Hello,

We sell complete longboards and want our own truck under them: the steering axle that is screwed below the deck, two to a board. We need 60,000 trucks a year, at no more than €10 each ex works.

Our riders go fast on open roads, so the steering must be steady. Ten degrees of deck lean should turn the axle by 8.5 to 11.5 degrees. The deck must lean 20 degrees either way before metal meets metal, and come back to level when the rider eases off. Riders want to set the stiffness themselves with an ordinary skate tool (3/8, 1/2 and 9/16 in sockets), and the setting must stay put. Whatever wears should be replaceable from any skate shop.

It has to fit what we already have. The decks are drilled for No. 10 screws, 41.3 mm apart across the board and either 54.0 or 63.5 mm along it. Each wheel runs on two 608 bearings with a 10 mm spacer between them. Our decks are cut out for wheels whose inner bearing faces are 180 mm apart. Please keep the axle's centre within 65 mm of the deck and a truck under 500 g without wheels.

Riders weigh up to 120 kg, and at times all of that stands on one truck. They also drop off kerbs, which we count as three times that load; nothing should stay bent afterwards. The boards live outdoors, in rain and road grit.

The maker is a light-metal foundry with its own machine shop. It has no gravity-casting line, and its castings come out porous where solid metal is more than about 10 mm thick.

Regards,
Purchasing, longboards

**Design reasoning**

**What one rider does to one truck**

A 120 kg rider on one truck is 1,177 N. I rate the truck at 1,330 N, or 665 N a wheel. The kerb drop is 3 × 1,177 = 3,530 N. In a hard carve each truck takes half the rider, about 590 N, standing some 50 mm off centre: 30 N m of lean.

**Turning lean into steer**

The hanger, which carries the axle, turns on the baseplate about a sloping axis. The slope sets the steering: tan(steer) = sin(lean) × tan(slope). For 10° of lean, 40° gives 8.3° and 50° gives 11.7°, both outside the band. I take 45°, which gives 9.9°.

**Which way the kingpin stands**

Something must centre the hanger. Coil springs would do it, but skate shops don't stock them. They do stock urethane barrel bushings, 25 mm across and 15 mm high. Two go on a kingpin, one on each side of the hanger's web.

The kingpin could stand upright from the deck, 45° from the steering axis. Then only sin 45° = 0.71 of the swing would tilt the web against the bushings; the rest would twist them. Standing square to the axis, it turns all the swing into squeeze. So the kingpin leans at 45° too, with its nut facing the road, where a socket reaches it.

**How far the pivot sits from the bushings**

The hanger's nose runs in a cup 44 mm down the axis from the bushing seats. The axle lies 19.5 mm up the axis and 3 mm toward the deck, which puts it 57.2 mm above the deck face. A 55 mm spacing would load the cup less sideways, but would lift the axle by 7.8 mm, to the 65 mm limit.

At the rated load, 1,330 × sin 45° = 940 N goes into the cup endways. The overhang adds 940 × 22.5 / 44 = 480 N sideways there, and the bushings carry 940 + 480 = 1,420 N.

**Keeping both bushings pressed**

As assembled, each bushing is squeezed by 1.25 mm, at an estimated 800 N, or 640 N/mm. Under the rated load the hanger sinks by 1,420 / (2 × 640) = 1.1 mm, so the roadside bushing stays pressed when new. As the urethane settles, the nut must be turned down to keep it so. Two and a half more turns of the nut, 2.65 mm, give the stiffest ride.

**Room to lean**

Twenty degrees of deck lean needs 27° of hanger swing. The tower's shoulders fall away and the hanger's boardside pocket flares, so an arm meets the tower only at 33°. The opening in the web is 16 mm across at its narrow end. At 33° the 9.5 mm kingpin needs 4.76 / cos 33° + 2.75 × tan 33° = 7.5 mm of its 8 mm half-width.

**Two castings, and why aluminium**

Milling the hanger from bar, boring it end to end and pressing in an axle would take minutes of machining on each of 60,000 pieces. The €10 aim rules that out. Die casting suits the volume. Zinc would cast well, but it is 2.4 times as dense: the castings weigh about 250 g in aluminium and would weigh 600 g in zinc, over the limit by themselves. A gravity-cast, heat-treated alloy would be tougher, but this maker can't pour it. Both castings are pressure die-cast A380, powder coated.

The 10 mm limit shapes them. The hanger is cast round the axle, which acts as a core: the 19.5 mm beam is then only (19.5 − 8.2) / 2 = 5.7 mm thick round the steel. The web is 5.5 mm thick. The baseplate is hollow from below. Its die parts down the middle, with slides along the kingpin and the pivot. The deck face, bushing seat and slanted bores are machined afterwards.

The flange has eight 5.2 mm holes for both screw patterns. The tower is 26.5 mm wide, which leaves 7.4 mm from a screw's centre to its wall for the 3/8 in socket.

**Pivot and cup**

The pivot is a solid 10 mm pin with a round nose, as thick as the foundry can cast it sound. It is round all along the cup, so no edge scrapes the liner. The cup is injection moulded in TPU, 16.3 mm outside for a 16 mm bore.

**Axle and wheels**

At the drop, each journal bends with 1,765 N × 12.6 mm / 49.1 mm³ = 453 MPa. Mild steel would stay bent, so the axle is hardened 42CrMo4, which yields at about 900 MPa, with rolled threads and ground journals. These are 7.94 mm across, for the 8 mm bearings, and stand out 35 mm: 24 mm for bearings and spacer, 6.35 mm for the nut and 4.65 mm over. Each hanger end has a 12 mm land that touches only the bearing's inner ring.

Oil alone would wash off the ground ends and let them rust. So after casting they get a zinc-flake coat, at most 7 µm thick, of a kind that cures at about 200 °C, as the powder coat does. It brings the journals to 7.94 + 2 × 0.007 = 7.95 mm, which still slides into the 8 mm bearings. On the threads it adds 4 × 0.007 = 0.028 mm to the pitch diameter, which is the room a class 2A thread leaves for it.

**Kingpin, washer and bought nuts**

The kingpin is cold headed from 23MnB4, hardened and zinc plated. Splines and the channel's walls stop it from turning, so one tool sets the ride. If the whole carve bent it at the tower, it would see 30,000 / 85 = 353 MPa, which bolt steel takes once if hardened to class 8.8, with a yield of 640 MPa. Carves repeat, so the kingpin needs the tower's fatigue test too.

A pressed DC01 washer, case-hardened, cups the roadside bushing. Both bushings are TPU from one mould, which saves a tool. The lock nuts are bought, 3/8-24 and 5/16-24, with 9/16 and 1/2 in hexagons. Their nylon rings are there to hold the settings.

**Putting it together**

1. Press the kingpin into the baseplate from the deck side, then push in the cup and grease it.
2. Slide on the boardside bushing.
3. Lower the hanger over the kingpin, guiding its pivot into the cup.
4. Add the second bushing, washer and nut, and tighten to the 1.25 mm squeeze. About two threads then stand past the nylon.
5. Oil the axle ends and start their nuts.

**Check against the brief**

The model below doesn't have the changes asked for in this section yet. They all hold up its release.

- Steering: met, 9.9° at 10° of lean, within 8.5 to 11.5°. With the hanger pressed 2.5 mm down, the slope is 45° − atan(2.5 / 44) = 41.7°, which still gives 8.8°.
- Lean: met. 33° of swing is atan(tan 33° × cos 45°) = 24.7°. With the hanger pressed 2.5 mm down, I estimate at least 22.6°.
- Return to level: to be tested. I expect the bushings to hold a hard carve at about 19° of lean.
- Stiffness setting: met with a 9/16 in socket. Whether it stays put is to be tested on the road.
- Wear parts: the bushings are a standard size. The cup is our own shape, so for the cup this is missed. Pivot and bore must be resized for a cup that skate shops stock, with the pivot still no thicker than 10 mm, yet strong enough for the kerb drop.
- Deck holes, bearings and 180 mm width: met. The 5.2 mm holes lie 41.3 mm apart across and 54.0 or 63.5 mm along, for 4.8 mm screws. The 7.95 mm journals take 8 mm bearings, and the lands are 180 mm apart.
- Axle height: met, 57.2 mm of the 65 mm.
- Mass: met, about 430 g against 500 g, of which the axle is 101 g and the kingpin 44 g.
- 120 kg on one truck: to be tested. I estimate 68 MPa in the hanger at 1,330 N, against A380's yield of 160 MPa.
- Kerb drop: missed. The same estimate gives 68 × 3,530 / 1,330 = 180 MPa, so the hanger could stay bent. The hanger must get thicker where this stress peaks, on the roadside to keep its room to lean and within the 10 mm casting limit, until the estimate is clear of yield and a drop test bears it out; that uses some of the 70 g to spare. The baseplate's stress at the drop must be worked out too.
- Rain and grit: to be tested. Nothing is sealed. The washer and nuts still need a rust-proof coat. The axle ends have their zinc-flake coat under the oil, and the test must also show how long it lasts beneath the bearings.
- Casting thickness: the beam's wall, the web's floor and the pivot are within 10 mm. The web's rim, the pivot's blended root and the tower must still be measured.
- Cost: not costed. Casting round the axle, the shared bushing mould and the bought nuts serve it. All parts and work must be priced against the €10 before release.

One more weak spot: a hard carve with a strong side load brings the tower's root to an estimated 137 MPa. That is under yield, but leaves no margin for endless repeats, so it needs a fatigue test. A break there would throw the rider, so the root must first be thickened, clear of the deck screws' sockets and the kingpin's head, until the stress lies well below A380's fatigue strength, about 140 MPa in sound metal.

design.py (build123d, millimetres) builds the pieces and their assembly, and ends with product, the parts list, where each made piece names the folder of its shop programs. Its other words: bodies: what moves as one, the first standing still; joins: how the copies of a body hold; joints: a tree, each at 0 in the pose drawn; holds_by: the pair that keeps a setting, or hand, or load; stops: copies that meet at the end of a range; followers: pushed along until they touch; springs: their two ends; order: each copy with the way it comes from, and how far; show: about six seconds of the product at work; stands: false if it is held, hung or bolted down; mounted: what a wall, door or bench holds; comes_out: pulls right out; part_of: the larger machine; carries: the load of its use; yearly: how many are made in a year; spec: the ratings, loads, sizes and flows of such a product; turn: leaves its place by turning.

FILE: design.py
"""Reverse-kingpin longboard truck, 180 mm, 45 degrees, standing on its deck face."""

from functools import cache
from math import atan, degrees, radians, sqrt, tan

from build123d import *


INCH = 25.4
PITCH = INCH / 24  # UNF, on axle and kingpin
ROUND = 0.5523  # fullness of a corner that is a quarter ellipse; 1 is nearly square
DRAFT = 2
FAR = 60  # carries a cut clear of the piece
UP = (Align.CENTER, Align.CENTER, Align.MIN)

# Steering frame: origin between the bushing seats, x down the pivot axis, z up the kingpin
PIVOT_ANGLE = 45
STEERING = Location((6, 0, 45.5), (0, PIVOT_ANGLE, 0))
SWING = 33  # each way about the pivot axis, 25 degrees of deck lean; the bushings hold a rider well before an arm meets the tower

# Bushings: two standard 25 x 15 barrels
BUSHING_D, BUSHING_H, BUSHING_TOP_D, BUSHING_EDGE = 25, 15, 24.6, 0.6
BUSHING_BORE = 9.8
PRELOAD = 1.25  # squeeze of each bushing, about 800 N, which keeps the roadside one pressed at the rated load
NUT_OFF, NUT_ON = -9, 2.5  # turns of the kingpin nut: off its thread, and the stiffest ride

# Pivot and its cup
CUP_X, CUP_D, CUP_CHAMFER = 38, 16, 0.7
PIVOT_D, BALL_X = 10, 44  # a round pin with a round nose, as thick as it can be die-cast solid
CUP_GRIP, CUP_PLAY = 0.3, 0.65  # as moulded; pressed into its bore, the cup closes to 0.06 over the coated pivot
CUP_DEPTH = BALL_X - CUP_X
CUP = STEERING * Location((BALL_X, 0, 0), (0, -90, 0))

# Hanger: origin in the middle of the axle, x toward the pivot's ball; pockets and seats lie in the steering frame
HANGER_W, BEAM_D, BEAM_END_D = 180, 19.5, 16
LAND_D, END_RELIEF = 12, 0.5  # the end touches only the inner ring of a 608 bearing, and falls away from its seal
END_RECESS = 0.6  # cast round the axle, so that the facing tool stays clear of the journal
AXLE_X, AXLE_Z = -19.5, -3  # in the steering frame: the axle is raked toward the deck
RAKED = Location((AXLE_X, 0, AXLE_Z), (0, degrees(atan(AXLE_Z / (BALL_X - AXLE_X))), 0))
WEB_STEP = 6
WEB_ROWS = (  # at each step from the middle: reach beyond the beam, fullness of the roadside and of the boardside
    (46, 0.85, 0.9), (44.5, 0.8, 0.85), (39.5, 0.78, 0.7),
    (32.5, 0.76, 0.48), (24.5, 0.72, 0.62),  # lean where the arms swing past the tower
    (16.5, 0.65, 0.9), (10, 0.6, 1), (5.5, ROUND, 0.9), (3, ROUND, 0.8), (2, ROUND, 0.7), (1, ROUND, 0.65), (0.5, ROUND, 0.6),
    *4 * [(0, ROUND, ROUND)],
)
WEB_LEAN = 0.02  # draft of the web's edge
NECK_X, NECK_R = 28, 5  # the pivot's root in the web, and its blend, which runs out at the cup's mouth
POCKET_FRONT, POCKET_WAIST, POCKET_TIP = (-12.9, 43), (5, 20), (33, 0)  # corners of its floor
POCKET_CORNER_R, POCKET_SIDE_R, CAST_R = 2.5, 40, 1
POCKET_DRAFT, POCKET_FLARE = 7, 14  # roadside and boardside; the tower swings into the boardside pocket at full lean
SEAT_D, SEAT_RING_D, SEAT_DEPTH = BUSHING_D + 0.4, 31, 2.5  # takes standard 25 mm bushings
WEB_T, OPENING_D = 5.5, 16  # the opening clears the kingpin at full lean
WASHER_Z = WEB_T / 2 + BUSHING_H - PRELOAD
TOWER_Z = -WASHER_Z

# Axle: journals for 608 bearings (8 mm bore), which run at full size into the 5/16-24 UNF threads
AXLE_D, AXLE_L, AXLE_THREAD_L, TIP_CHAMFER = 5 / 16 * INCH, 250, 12, 0.7
AXLE_CORE_D, AXLE_CORE_L = 8.2, 160  # inside the casting
# The rolled knurl that keys this length into the casting is drawn plain

# Kingpin, 3/8-24 UNF x 2 1/2 in, with a 9/16 in head
KINGPIN_D, KINGPIN_L, KINGPIN_AF = 3 / 8 * INCH, 2.5 * INCH, 9 / 16 * INCH
HEAD_H, HEAD_Z = 6, -37
KINGPIN_THREAD_L, KINGPIN_BORE, SPLINE_PRESS, SPLINE_L = 19, 9.6, 0.08, 10
HEAD_R, BORE_CHAMFER = 0.4, 0.5
# The rolled splines, whose crests stand 0.4 over the bore and cut into it, are drawn at their mean diameter

# Cup washer, of drawing steel for its tight rim, and case-hardened so that the bushing doesn't fold it over the nut at full lean
WASHER_T = 1.5
WASHER_HOLE, WASHER_BEND_R, WASHER_LIP = 10, 1, 0.8
WASHER_FLAT_D = SEAT_D - 2 * WASHER_BEND_R  # its rim cups a standard 25 mm barrel

# Lock nuts, thin pattern: thread, across flats, height of the hexagon, height overall
# Each has half a diameter of thread, which strips at about 14 kN or more; riding pulls with under 2 kN
AXLE_NUT = (AXLE_D, INCH / 2, 4, INCH / 4)
KINGPIN_NUT = (KINGPIN_D, KINGPIN_AF, 4.4, 17 / 64 * INCH)
NUT_LIP, NYLON_W, NYLON_GRIP, CRIMPS = 0.5, 1.4, 0.08, 6  # the ring is drawn as the thread's crests leave it
AXLE_NUT_Y = AXLE_L / 2 - AXLE_NUT[2]  # run on as far as the nylon
WHEEL_STACK = 7 + 10 + 7  # two 608 bearings and their spacer; drawn up against them, the nut has the thread through its ring
WHEEL_Y = (HANGER_W + WHEEL_STACK) / 2
RATED_N = 1330  # on the two wheels together

# Baseplate: x along the deck, z up from the deck face
FLANGE_W, FLANGE_T = 55, 5.2
SIDE_DRAFT, FLANGE_CROWN = 1, 0.4  # flange and valley fall away from the middle, as the die opens sideways
FLANGE_FRONT, FLANGE_BACK = (-39.5, -37), (51, 37.5)  # x in the middle, x at the corners
FLANGE_FRONT_R, FLANGE_BACK_R = 7, 4
HOLE_D, HOLE_ROWS, OLD_SCHOOL, NEW_SCHOOL = 5.2, 41.3, 63.5, 54  # both deck patterns, for No. 10 screws
SCALLOP_L, SCALLOP_W, SCALLOP_DEPTH, SCALLOP_SLOPE = 34.5, 6.5, 1.2, 55
TOWER_W, TOWER_LEAN = 26.5, 0.5  # leaves room for a 3/8 in socket beside it, on the deck nuts
HOUSING_W, WAIST_X = 24, 5
BODY_ROWS = (  # height, front end, length of its rounding, back end, length of its rounding
    (2, -40, 3.5, 50.5, 4.5),
    (8, -39.5, 4.5, 50, 5.5),
    (14, -38, 6.5, 49, 6.5),
    (20, -35.5, 9, 47.5, 8),
    (26, -31.5, 11.5, 44.5, 10),
    (32, -27, 14, 40, 11.5),
    (38, -21, 16, 35, 12),
    (44, -14, 17, 30, 12),
    (50, -7, 14, 25, 12),
)
BROWS = ((0, 11.5), (7, 9), (14, -3))  # y and x where the bushing face falls into the valley: its corners leave the hanger room to lean
CUP_FACE_Z = -8.5  # where the cup face does
STOCK = 0.6  # on faces that are machined
VALLEY, VALLEY_WAY = ((4.3, 20), (7.8, 13.7), (15.5, 10.3)), (0.4, -1)
ROOT_R, RIM_R, EDGE_R, DECK_CHAMFER = 2.5, 1.5, 1.2, 0.8
CHANNEL_W, MOUTH_R = 16.2, 1.2  # its walls stop the kingpin's head from turning
HEAD_PAD_D, HEAD_PAD_H = 14, 0.8  # seats the head clear of the roof's fillets
HOLLOW_WALL, HOLLOW_LEAN, HOLLOW_R = 4, 0.5, 1.5
HOLLOW_ROOF = ((44, 3.5), (29, 3.5), (23, 6), (4, 6))


def side(x, z):
    """A point of the steering frame, in the side view of the baseplate."""
    point = (STEERING * Pos(x, 0, z)).position
    return Vector(point.X, point.Z)


def corner(start, apex, end, fullness):
    """Control points of a rounded corner from start to end, drawn toward the apex."""
    start, apex, end = Vector(start), Vector(apex), Vector(end)
    return [start, start + (apex - start) * fullness, end + (apex - end) * fullness, end]


def two_halves(plane, upper, lower):
    """A section for a loft, from two chains of Bezier curves; the lower is mirrored in the x axis."""
    mirrored = [[(p.X, -p.Y) for p in map(Vector, curve[::-1])] for curve in lower[::-1]]
    return plane * Face(Wire([Edge.make_bezier(*curve) for curve in upper + mirrored]))


def body_plan(z, front, nose, back, tail):
    """Outline of tower and pivot housing at one height."""
    wide, narrow = (w / 2 - z * tan(radians(lean)) for w, lean in ((TOWER_W, TOWER_LEAN), (HOUSING_W, DRAFT)))
    half = [
        corner((front, 0), (front, wide), (front + nose, wide), ROUND),
        [(front + nose, wide), (WAIST_X, wide), (WAIST_X, narrow), (back - tail, narrow)],
        corner((back - tail, narrow), (back, narrow), (back, 0), ROUND),
    ]
    return two_halves(Plane.XY.offset(z), half, half)


def flange_plan():
    with BuildSketch() as plan:
        with BuildLine():
            back, front = (ThreePointArc((edge, -y), (middle, 0), (edge, y)) for (middle, edge), y in ((FLANGE_BACK, FLANGE_W / 2), (FLANGE_FRONT, -FLANGE_W / 2)))
            Line(back @ 1, front @ 0)
            Line(front @ 1, back @ 0)
        make_face()
        fillet(plan.vertices().group_by(Axis.X)[-1], FLANGE_BACK_R)
        fillet(plan.vertices().group_by(Axis.X)[0], FLANGE_FRONT_R)
    return plan.sketch


def hole_places():
    along = (-OLD_SCHOOL / 2, OLD_SCHOOL / 2 - NEW_SCHOOL, NEW_SCHOOL - OLD_SCHOOL / 2, OLD_SCHOOL / 2)
    return [(x, row * HOLE_ROWS / 2) for row in (-1, 1) for x in along[::-row]]


def channel():
    """Room for the kingpin's head, which runs on as a hollow under the tower, valley and housing."""
    back, below = KINGPIN_BORE / 2 + HOLLOW_WALL, -FLANGE_T
    roof = (*HOLLOW_ROOF, side(back + HOLLOW_LEAN, TOWER_Z - HOLLOW_WALL - HOLLOW_LEAN), side(back, HEAD_Z + HEAD_PAD_H))
    mouth = side(-TOWER_W, HEAD_Z + HEAD_PAD_H)
    with BuildPart() as core:
        with BuildSketch(Plane.XZ) as profile:
            Polygon((-FAR, below), (HOLLOW_ROOF[0][0] + 1, below), *roof, mouth, (-FAR, mouth.Y), align=None)
            fillet([profile.vertices().sort_by_distance(point)[0] for point in roof], HOLLOW_R)
        extrude(amount=CHANNEL_W, both=True)
        with BuildSketch(Plane.YZ):
            Trapezoid(CHANNEL_W + 2 * FAR * tan(radians(DRAFT)), 2 * FAR, 90 - DRAFT)
        extrude(amount=2 * FAR, both=True, mode=Mode.INTERSECT)
        along = core.edges().filter_by(Axis.Y, reverse=True)
        fillet(along.filter_by(lambda edge: edge.center().Z > below + 1 and edge.center().X > mouth.X), EDGE_R)
        with Locations(STEERING * Pos(0, 0, HEAD_Z)):
            Cone(HEAD_PAD_D / 2, HEAD_PAD_D / 2 + HEAD_PAD_H, HEAD_PAD_H + 0.1, align=UP, mode=Mode.SUBTRACT)
    return core.part


def scallops():
    """The shallow dip in each edge of the flange."""
    with BuildPart() as dips:
        with BuildSketch(Plane.XY.rotated((-SIDE_DRAFT, 0, 0)).moved(Pos(0, FLANGE_W / 2, FLANGE_T - FLANGE_CROWN - SCALLOP_DEPTH))):
            RectangleRounded(SCALLOP_L, 2 * SCALLOP_W, SCALLOP_W - 1)
        extrude(amount=2 * SCALLOP_DEPTH, taper=-SCALLOP_SLOPE)
        fillet(dips.faces().sort_by(Axis.Z)[0].edges(), ROOT_R)
        mirror(about=Plane.XZ)
    return dips.part


def saddle(y, brow):
    """Bushing face, shoulder, valley and cup face, at one distance from the middle."""
    top = TOWER_Z + STOCK
    faces = Wire.make_polygon([side(CUP_X, CUP_FACE_Z), side(CUP_X, FAR), side(-FAR, FAR), side(-FAR, top), side(brow, top)], close=False)
    valley = Edge.make_spline([*VALLEY, faces @ 0], [VALLEY_WAY, faces % 0])
    shoulder = Edge.make_spline([faces @ 1, valley @ 0], [faces % 1, valley % 0])
    return Plane.XZ.offset(y) * Pos(0, -y * tan(radians(DRAFT))) * Face(Wire([*faces.edges(), shoulder, valley]))


@cache
def baseplate_casting():
    with BuildPart() as plate:
        # Tower and pivot housing, blended into the flange
        loft([body_plan(*row) for row in BODY_ROWS])
        with BuildSketch(Plane.YZ):
            with BuildLine():
                top = ThreePointArc((-FLANGE_W, FLANGE_T - 4 * FLANGE_CROWN), (0, FLANGE_T), (FLANGE_W, FLANGE_T - 4 * FLANGE_CROWN))
                Polyline(top @ 1, (FLANGE_W, 0), (-FLANGE_W, 0), top @ 0)
            make_face()
        extrude(amount=2 * FLANGE_W, both=True)
        fillet(plate.edges(Select.NEW), ROOT_R)
        extrude(flange_plan(), FAR, taper=DRAFT, mode=Mode.INTERSECT)
        # Bushing face, valley and cup face
        half = loft([saddle(*brow) for brow in BROWS], mode=Mode.PRIVATE)
        add(half + half.mirror(Plane.XZ), mode=Mode.SUBTRACT)
        fillet(plate.edges(Select.NEW).filter_by(lambda edge: edge.geom_type != GeomType.LINE and abs(edge.center().Y) > 1), RIM_R)
        # Scallops, and the round edge of the flange
        add(scallops(), mode=Mode.SUBTRACT)
        fillet(plate.edges(Select.NEW).filter_by(lambda edge: abs(edge.center().Y) < FLANGE_W / 2 - 0.4), ROOT_R)
        fillet(plate.edges().filter_by(Axis.X).filter_by(lambda edge: edge.center().Z > 1 and abs(edge.center().Y) > FLANGE_W / 2 - 0.4), EDGE_R)
        # Channel, with a round mouth
        add(channel(), mode=Mode.SUBTRACT)
        fillet(plate.edges(Select.NEW).filter_by(lambda edge: edge.center().Z > 0.5), MOUTH_R)
    return plate.part


def cup_bore(d):
    """A round-bottomed plug, from a radius below the centre of the pivot's ball up to the cup face."""
    with BuildPart() as plug:
        with BuildSketch(Plane.XZ):
            with BuildLine():
                Polyline((0, -d / 2), (0, CUP_DEPTH), (d / 2, CUP_DEPTH), (d / 2, 0))
                RadiusArc((d / 2, 0), (0, -d / 2), d / 2)
            make_face()
        revolve(axis=Axis.Z)
    return plug.part


def bore_lead():
    """Cast chamfer that clears the radius under the kingpin's head."""
    r = KINGPIN_BORE / 2
    return Cone(r + 3 * BORE_CHAMFER, r - BORE_CHAMFER, 4 * BORE_CHAMFER, mode=Mode.PRIVATE)


def make_baseplate():
    with BuildPart() as plate:
        add(baseplate_casting())
        extrude(offset(flange_plan(), -DECK_CHAMFER, mode=Mode.PRIVATE), FAR, taper=-45, mode=Mode.INTERSECT)
        with Locations(*hole_places()):
            Hole(HOLE_D / 2)
        with Locations(STEERING * Pos(0, 0, HEAD_Z)):
            Cylinder(KINGPIN_BORE / 2, -HEAD_Z, align=UP, mode=Mode.SUBTRACT)
            add(bore_lead(), mode=Mode.SUBTRACT)
        with Locations(STEERING * Pos(0, 0, TOWER_Z)):
            Cylinder(SEAT_RING_D / 2, 2 * STOCK, align=UP, mode=Mode.SUBTRACT)
        with Locations(CUP):
            add(cup_bore(CUP_D), mode=Mode.SUBTRACT)
            with Locations((0, 0, CUP_DEPTH - CUP_CHAMFER)):
                Cone(CUP_D / 2, CUP_D / 2 + 2 * CUP_CHAMFER, 2 * CUP_CHAMFER, align=UP, mode=Mode.SUBTRACT)
    return plate.part


def hanger_section(y, reach, *fullness):
    """The round beam, drawn out on the pivot's side into the web."""
    r = (BEAM_D - (BEAM_D - BEAM_END_D) * (2 * y / HANGER_W) ** 2) / 2
    front = corner((-r, 0), (-r, r), (0, r), ROUND)
    backs = [corner((0, r), (r + reach * (1 - WEB_LEAN), r), (r + reach, 0), full) for full in fullness]
    return two_halves(Plane.XZ.offset(y), *[[front, back] for back in backs])


def pivot():
    r = PIVOT_D / 2
    with BuildPart() as pin:
        with BuildSketch(Plane.XZ):
            with BuildLine():
                Polyline((BALL_X + r, 0), (NECK_X, 0), (NECK_X, r), (BALL_X, r))
                RadiusArc((BALL_X, r), (BALL_X + r, 0), r)
            make_face()
        revolve(axis=Axis.X)
    return pin.part


def pocket(draft):
    """The recess in one face of the web, with the ring of the bushing seat standing in it."""
    floor, lean = WEB_T / 2, SEAT_DEPTH * tan(radians(POCKET_DRAFT))
    with BuildPart() as recess:
        with BuildSketch(Plane.XY.offset(floor)) as outline:
            Polygon(POCKET_TIP, POCKET_WAIST, POCKET_FRONT, *[(x, -y) for x, y in (POCKET_FRONT, POCKET_WAIST)], align=None)
            front, waist, tip = outline.vertices().group_by(Axis.X)
            fillet(front + tip, POCKET_CORNER_R)
            fillet(outline.vertices().filter_by_position(Axis.X, POCKET_WAIST[0] - 0.1, POCKET_WAIST[0] + 0.1), POCKET_SIDE_R)
        extrude(amount=BEAM_D, taper=-draft)
        fillet(recess.faces().sort_by(Axis.Z)[0].edges(), CAST_R)
        with BuildSketch(Plane.XZ) as ring:
            inner, outer, top = SEAT_D / 2, SEAT_RING_D / 2, floor + SEAT_DEPTH
            Polygon((inner - 1, 0), (outer + 2, 0), (outer + 2, floor), (outer + lean, floor), (outer, top), (inner + lean, top), (inner, floor), (inner - 1, floor), align=None)
            fillet(ring.vertices().filter_by_position(Axis.X, inner, outer + 1), BUSHING_EDGE)
        revolve(axis=Axis.Z, mode=Mode.SUBTRACT)
    return recess.part


def boardside_recess():
    return pocket(POCKET_FLARE).rotate(Axis.X, 180)


def roadside_recess():
    """The pocket, and the opening for the kingpin."""
    with BuildPart() as recess:
        add(pocket(POCKET_DRAFT))
        with BuildSketch(Plane.XY.offset(-WEB_T / 2)):
            Circle(OPENING_D / 2)
        extrude(amount=WEB_T, taper=-POCKET_DRAFT)
    return recess.part


@cache
def hanger_casting():
    with BuildPart() as hanger:
        steps = range(1 - len(WEB_ROWS), len(WEB_ROWS))
        loft([hanger_section(k * WEB_STEP, *WEB_ROWS[abs(k)]) for k in steps])
        add(RAKED.inverse() * pivot())
        fillet(hanger.edges(Select.NEW), NECK_R)
        for recess in (boardside_recess(), roadside_recess()):
            add(RAKED.inverse() * recess, mode=Mode.SUBTRACT)
            fillet(hanger.edges(Select.NEW), CAST_R)
    return hanger.part


def make_hanger():
    with BuildPart() as hanger:
        add(hanger_casting())
        # Each end: recess round the axle, land and relief
        with BuildSketch():
            end, journal = HANGER_W / 2, AXLE_D / 2
            Polygon((0, end - END_RECESS - journal), (journal + END_RECESS, end), (LAND_D / 2, end), (BEAM_END_D - LAND_D / 2, end - 2 * END_RELIEF), (BEAM_END_D, end + 1), (0, end + 1), align=None)
            mirror(about=Plane.XZ)
        revolve(axis=Axis.Y, mode=Mode.SUBTRACT)
        add(make_axle(), rotation=(90, 0, 0), mode=Mode.SUBTRACT)
    return hanger.part


def make_axle():
    r, end, core = AXLE_D / 2, AXLE_L / 2, AXLE_CORE_L / 2
    with BuildPart() as axle:
        with BuildSketch(Plane.XZ):
            Polygon((0, 0), (AXLE_CORE_D / 2, 0), (AXLE_CORE_D / 2, core), (r, core), (r, end - TIP_CHAMFER), (r - TIP_CHAMFER, end), (0, end), align=None)
        revolve(axis=Axis.Z)
        mirror(about=Plane.XY)
    return axle.part


def hexagon(across_flats, height):
    """A hexagon standing on z = 0, its corners on the x axis and chamfered at 30 degrees."""
    flat, point = across_flats / 2, across_flats / sqrt(3)
    bevel = (point - flat + 0.4) * tan(radians(30))
    with BuildPart() as blank:
        with BuildSketch():
            RegularPolygon(point, 6)
        extrude(amount=height)
        with BuildSketch(Plane.XZ):
            Polygon((0, 0), (flat - 0.2, 0), (point + 0.2, bevel), (point + 0.2, height - bevel), (flat - 0.2, height), (0, height), align=None)
        revolve(axis=Axis.Z, mode=Mode.INTERSECT)
    return blank.part


def make_kingpin():
    with BuildPart() as kingpin:
        Cylinder(KINGPIN_D / 2, KINGPIN_L, align=UP)
        chamfer(kingpin.edges().sort_by(Axis.Z)[-1], TIP_CHAMFER)
        Cylinder((KINGPIN_BORE + SPLINE_PRESS) / 2, SPLINE_L, align=UP)
        with Locations((0, 0, -HEAD_H)):
            add(hexagon(KINGPIN_AF, HEAD_H))
        fillet(kingpin.faces().filter_by(Plane.XY).sort_by(Axis.Z)[1].inner_wires()[0].edges(), HEAD_R)
    return kingpin.part


def make_bushing():
    with BuildPart() as ring:
        with BuildSketch(Plane.XZ) as section:
            Polygon((BUSHING_BORE / 2, 0), (BUSHING_D / 2, 0), (BUSHING_TOP_D / 2, BUSHING_H), (BUSHING_BORE / 2, BUSHING_H), align=None)
            fillet(section.vertices().sort_by(Axis.X)[-2:], BUSHING_EDGE)
        revolve(axis=Axis.Z)
    return ring.part


def make_pivot_cup():
    """Origin at the centre of the pivot's ball, mouth up."""
    with BuildPart() as cup:
        add(cup_bore(CUP_D + CUP_GRIP))
        add(cup_bore(PIVOT_D + CUP_PLAY), mode=Mode.SUBTRACT)
    return cup.part


def make_cup_washer():
    """Its hollow face, on z = 0, lies on the bushing."""
    with BuildPart() as washer:
        for gap, mode in ((WASHER_T, Mode.ADD), (0, Mode.SUBTRACT)):
            with BuildSketch(Plane.XZ) as section:
                with Locations((0, -WASHER_BEND_R - WASHER_LIP)):
                    Rectangle(WASHER_FLAT_D / 2 + WASHER_BEND_R + gap, WASHER_BEND_R + WASHER_LIP + gap, align=Align.MIN)
                fillet(section.vertices().group_by(Axis.X)[-1].sort_by(Axis.Y)[-1], WASHER_BEND_R + gap)
            revolve(axis=Axis.Z, mode=mode)
        Hole(WASHER_HOLE / 2)
    return washer.part


def lock_nut(thread, across_flats, hexagon_h, height):
    """The steel body; its collar is rolled over the nylon ring and crimped."""
    with BuildPart() as nut:
        add(hexagon(across_flats, hexagon_h))
        Cylinder(across_flats / 2 - 0.2, height, align=UP)
        fillet(nut.edges().sort_by(Axis.Z)[-1], 2 * NUT_LIP)
        Hole(thread / 2)
        add(nylon_ring(thread, across_flats, hexagon_h, height), mode=Mode.SUBTRACT)
        with Locations((0, 0, height)):
            Cylinder(thread / 2 + NYLON_W - 0.3, 2 * NUT_LIP, mode=Mode.SUBTRACT)
            with PolarLocations(across_flats / 2 - 0.6, CRIMPS):
                Box(2, 0.7, 0.7, rotation=(45, 0, 0), mode=Mode.SUBTRACT)
    return nut.part


def nylon_ring(thread, across_flats, hexagon_h, height):
    with BuildPart() as ring:
        with BuildSketch(Plane.XY.offset(hexagon_h)):
            Circle(thread / 2 + NYLON_W)
            Circle((thread - NYLON_GRIP) / 2, mode=Mode.SUBTRACT)
        extrude(amount=height - NUT_LIP - hexagon_h)
    return ring.part


def make_axle_nut():
    return lock_nut(*AXLE_NUT)


def make_axle_nut_ring():
    return nylon_ring(*AXLE_NUT)


def make_kingpin_nut():
    return lock_nut(*KINGPIN_NUT)


def make_kingpin_nut_ring():
    return nylon_ring(*KINGPIN_NUT)


def unf(d, start, end, male):
    return {"male": male, "d": d, "pitch": PITCH, "from": [0, 0, start], "to": [0, 0, end]}

def on_kingpin(z):
    return (STEERING * Pos(0, 0, z)).position


DOWN_PIVOT, UP_KINGPIN = STEERING.x_axis.direction, STEERING.z_axis.direction
HANGER = STEERING * RAKED
AXLE_NUTS = [HANGER * Rot(0, -45, 0) * Rot(way * 90, 0, 0) * Pos(0, 0, AXLE_NUT_Y) for way in (1, -1)]
ADJUSTER = STEERING * Location((0, 0, WASHER_Z + WASHER_T), (0, 0, 30))

if __name__ == "__main__":
    assembly = Compound(children=[
        Location() * make_baseplate(),  # Baseplate-1
        STEERING * Pos(0, 0, HEAD_Z) * make_kingpin(),  # Kingpin-1
        CUP * make_pivot_cup(),  # Pivot cup-1
        STEERING * Pos(0, 0, TOWER_Z - PRELOAD / 2) * make_bushing(),  # Boardside bushing-1
        HANGER * make_hanger(),  # Hanger-1
        HANGER * Rot(90, 0, 0) * make_axle(),  # Axle-1
        STEERING * Pos(0, 0, (WEB_T - PRELOAD) / 2) * make_bushing(),  # Roadside bushing-1
        STEERING * Pos(0, 0, WASHER_Z) * make_cup_washer(),  # Cup washer-1
        ADJUSTER * make_kingpin_nut(),  # Kingpin nut-1
        ADJUSTER * make_kingpin_nut_ring(),  # Kingpin nut ring-1
        *[place * make_axle_nut() for place in AXLE_NUTS],  # Axle nut
        *[place * make_axle_nut_ring() for place in AXLE_NUTS],  # Axle nut ring
    ])

product = {
    "name": "Longboard truck",
    "yearly": 60000,
    "pieces": {
        "Baseplate": {"folder": "baseplate", "material": "aluminium A380", "finish": "black paint"},
        "Hanger": {"folder": "hanger", "material": "aluminium A380", "finish": "black paint"},
        "Axle": {"folder": "axle", "material": "alloy steel 42CrMo4", "finish": "steel", "threads": [unf(AXLE_D, way * (AXLE_L / 2 - AXLE_THREAD_L), way * AXLE_L / 2, True) for way in (-1, 1)]},
        "Kingpin": {"folder": "kingpin", "material": "bolt steel 23MnB4", "finish": "blackened steel", "threads": [unf(KINGPIN_D, KINGPIN_L - KINGPIN_THREAD_L, KINGPIN_L, True)]},
        "Pivot cup": {"folder": "pivot_cup", "material": "TPU", "finish": "black plastic"},
        "Boardside bushing": {"folder": "bushing", "material": "TPU", "finish": "#0090d0 plastic"},
        "Roadside bushing": {"folder": "bushing", "material": "TPU", "finish": "#0090d0 plastic"},
        "Cup washer": {"folder": "cup_washer", "material": "steel DC01", "finish": "blackened steel"},
        "Kingpin nut": {"bought": "thin nylon-insert lock nut 3/8-24 UNF", "material": "steel", "finish": "blackened steel", "threads": [unf(KINGPIN_D, 0, KINGPIN_NUT[2], False)]},
        "Kingpin nut ring": {"bought": "thin nylon-insert lock nut 3/8-24 UNF", "material": "PA6", "finish": "#c8bfa0 plastic"},
        "Axle nut": {"bought": "thin nylon-insert lock nut 5/16-24 UNF", "material": "steel", "finish": "blackened steel", "threads": [unf(AXLE_D, 0, AXLE_NUT[2], False)]},
        "Axle nut ring": {"bought": "thin nylon-insert lock nut 5/16-24 UNF", "material": "PA6", "finish": "#c8bfa0 plastic"},
    },
    # The bushings ride on the kingpin, squeezed between tower, hanger and washer
    "bodies": {
        "base": ["Baseplate-1", "Kingpin-1", "Pivot cup-1", "Boardside bushing-1", "Roadside bushing-1"],
        "hanger": ["Hanger-1", "Axle-1"],
        **{f"wheel nut {n}": [f"Axle nut-{n}", f"Axle nut ring-{n}"] for n in (1, 2)},
        "adjuster": ["Kingpin nut-1", "Kingpin nut ring-1"],
        "washer": ["Cup washer-1"],
    },
    "joins": [["Kingpin-1", "Baseplate-1", "press"], ["Pivot cup-1", "Baseplate-1", "press"], ["Hanger-1", "Axle-1", "overmould"]],
    "joints": [
        {"name": "steer", "type": "hinge", "on": "base", "moves": "hanger", "at": STEERING.position, "axis": DOWN_PIVOT, "range": [-SWING, SWING]},
        {"name": "preload", "type": "screw", "on": "base", "moves": "adjuster", "at": STEERING.position, "axis": -UP_KINGPIN, "pitch": PITCH, "range": [NUT_OFF * 360, NUT_ON * 360], "comes_out": True,
         "holds_by": ["Kingpin nut ring-1", "Kingpin-1"]},
        # The bushing holds the washer against the nut until its squeeze is gone; from there on it lies loose
        {"name": "squeeze", "type": "slide", "on": "base", "moves": "washer", "at": STEERING.position, "axis": -UP_KINGPIN, "range": [-11, NUT_ON * PITCH + 0.1], "comes_out": True},
        # The wheel's bearings end this range, and the ring holds only once it is run on past the axle's tip
        *[{"name": f"wheel nut {n}", "type": "screw", "on": "hanger", "moves": f"wheel nut {n}", "at": HANGER.position, "axis": [0, way, 0], "pitch": PITCH,
           "range": [-360 * (AXLE_NUT[2] / PITCH + 0.5), 360 * (AXLE_NUT_Y - HANGER_W / 2 - WHEEL_STACK) / PITCH], "comes_out": True,
           "holds_by": [f"Axle nut ring-{n}", "Axle-1"]} for n, way in ((1, 1), (2, -1))],
    ],
    "followers": [{"joint": "squeeze", "between": ["Cup washer-1", "Kingpin nut-1"], "toward": -1}],
    "stops": [{"joint": "steer", "at": way * SWING, "between": ["Hanger-1", "Baseplate-1"]} for way in (-1, 1)],
    "springs": [
        {"copy": "Boardside bushing-1", "from": ["base", on_kingpin(TOWER_Z)], "to": ["hanger", on_kingpin(-WEB_T / 2)]},
        {"copy": "Roadside bushing-1", "from": ["hanger", on_kingpin(WEB_T / 2)], "to": ["washer", on_kingpin(WASHER_Z)]},
    ],
    "order": [
        {"put": ["Baseplate-1"]},
        {"put": ["Kingpin-1"], "from": -UP_KINGPIN, "travel": 70},
        {"put": ["Pivot cup-1"], "from": -DOWN_PIVOT, "travel": 16},
        {"put": ["Boardside bushing-1"], "from": UP_KINGPIN, "travel": 45},
        {"group": "hanger", "steps": [{"put": ["Axle-1"]}, {"put": ["Hanger-1"], "from": [0, 1, 0], "travel": 220}]},
        {"put": ["@hanger"], "turn": {"at": (STEERING * Pos(CUP_X + CUP_DEPTH / 2, 0, CUP_D / 2 + 1)).position, "axis": [0, 1, 0], "angle": 48}, "path": [[0, 0, 10], UP_KINGPIN * 40]},
        {"put": ["Roadside bushing-1"], "from": UP_KINGPIN, "travel": 30},
        {"put": ["Cup washer-1"], "from": UP_KINGPIN, "travel": 15},
        {"put": ["Kingpin nut-1", "Kingpin nut ring-1"], "from": UP_KINGPIN, "travel": 12},
        {"put": ["Axle nut-1", "Axle nut ring-1"], "from": [0, -1, 0], "travel": 8},
        {"put": ["Axle nut-2", "Axle nut ring-2"], "from": [0, 1, 0], "travel": 8},
    ],
    "show": [
        {"move": {"steer": 24}, "seconds": 1},
        {"move": {"steer": -24}, "seconds": 1.5},
        {"move": {"steer": 0}, "seconds": 0.8},
        {"move": {"preload": 360}, "seconds": 1.2},
        {"move": {"steer": 15}, "seconds": 0.7},
        {"move": {"steer": 0}, "seconds": 0.7},
    ],
    "stands": False,
    "mounted": ["Baseplate-1"],
    "part_of": "longboard",
    "carries": [{"on": ["Axle-1"], "newtons": RATED_N}],
    "spec": {
        "size": [None, 2 * (AXLE_NUT_Y + AXLE_NUT[3]), None], "grams": 430,
        "loads": [{"on": "Axle-1", "newtons": RATED_N / 2, "way": [0, 0, -1], "at": (HANGER * Pos(0, way * WHEEL_Y, 0)).position} for way in (-1, 1)],
    },
}
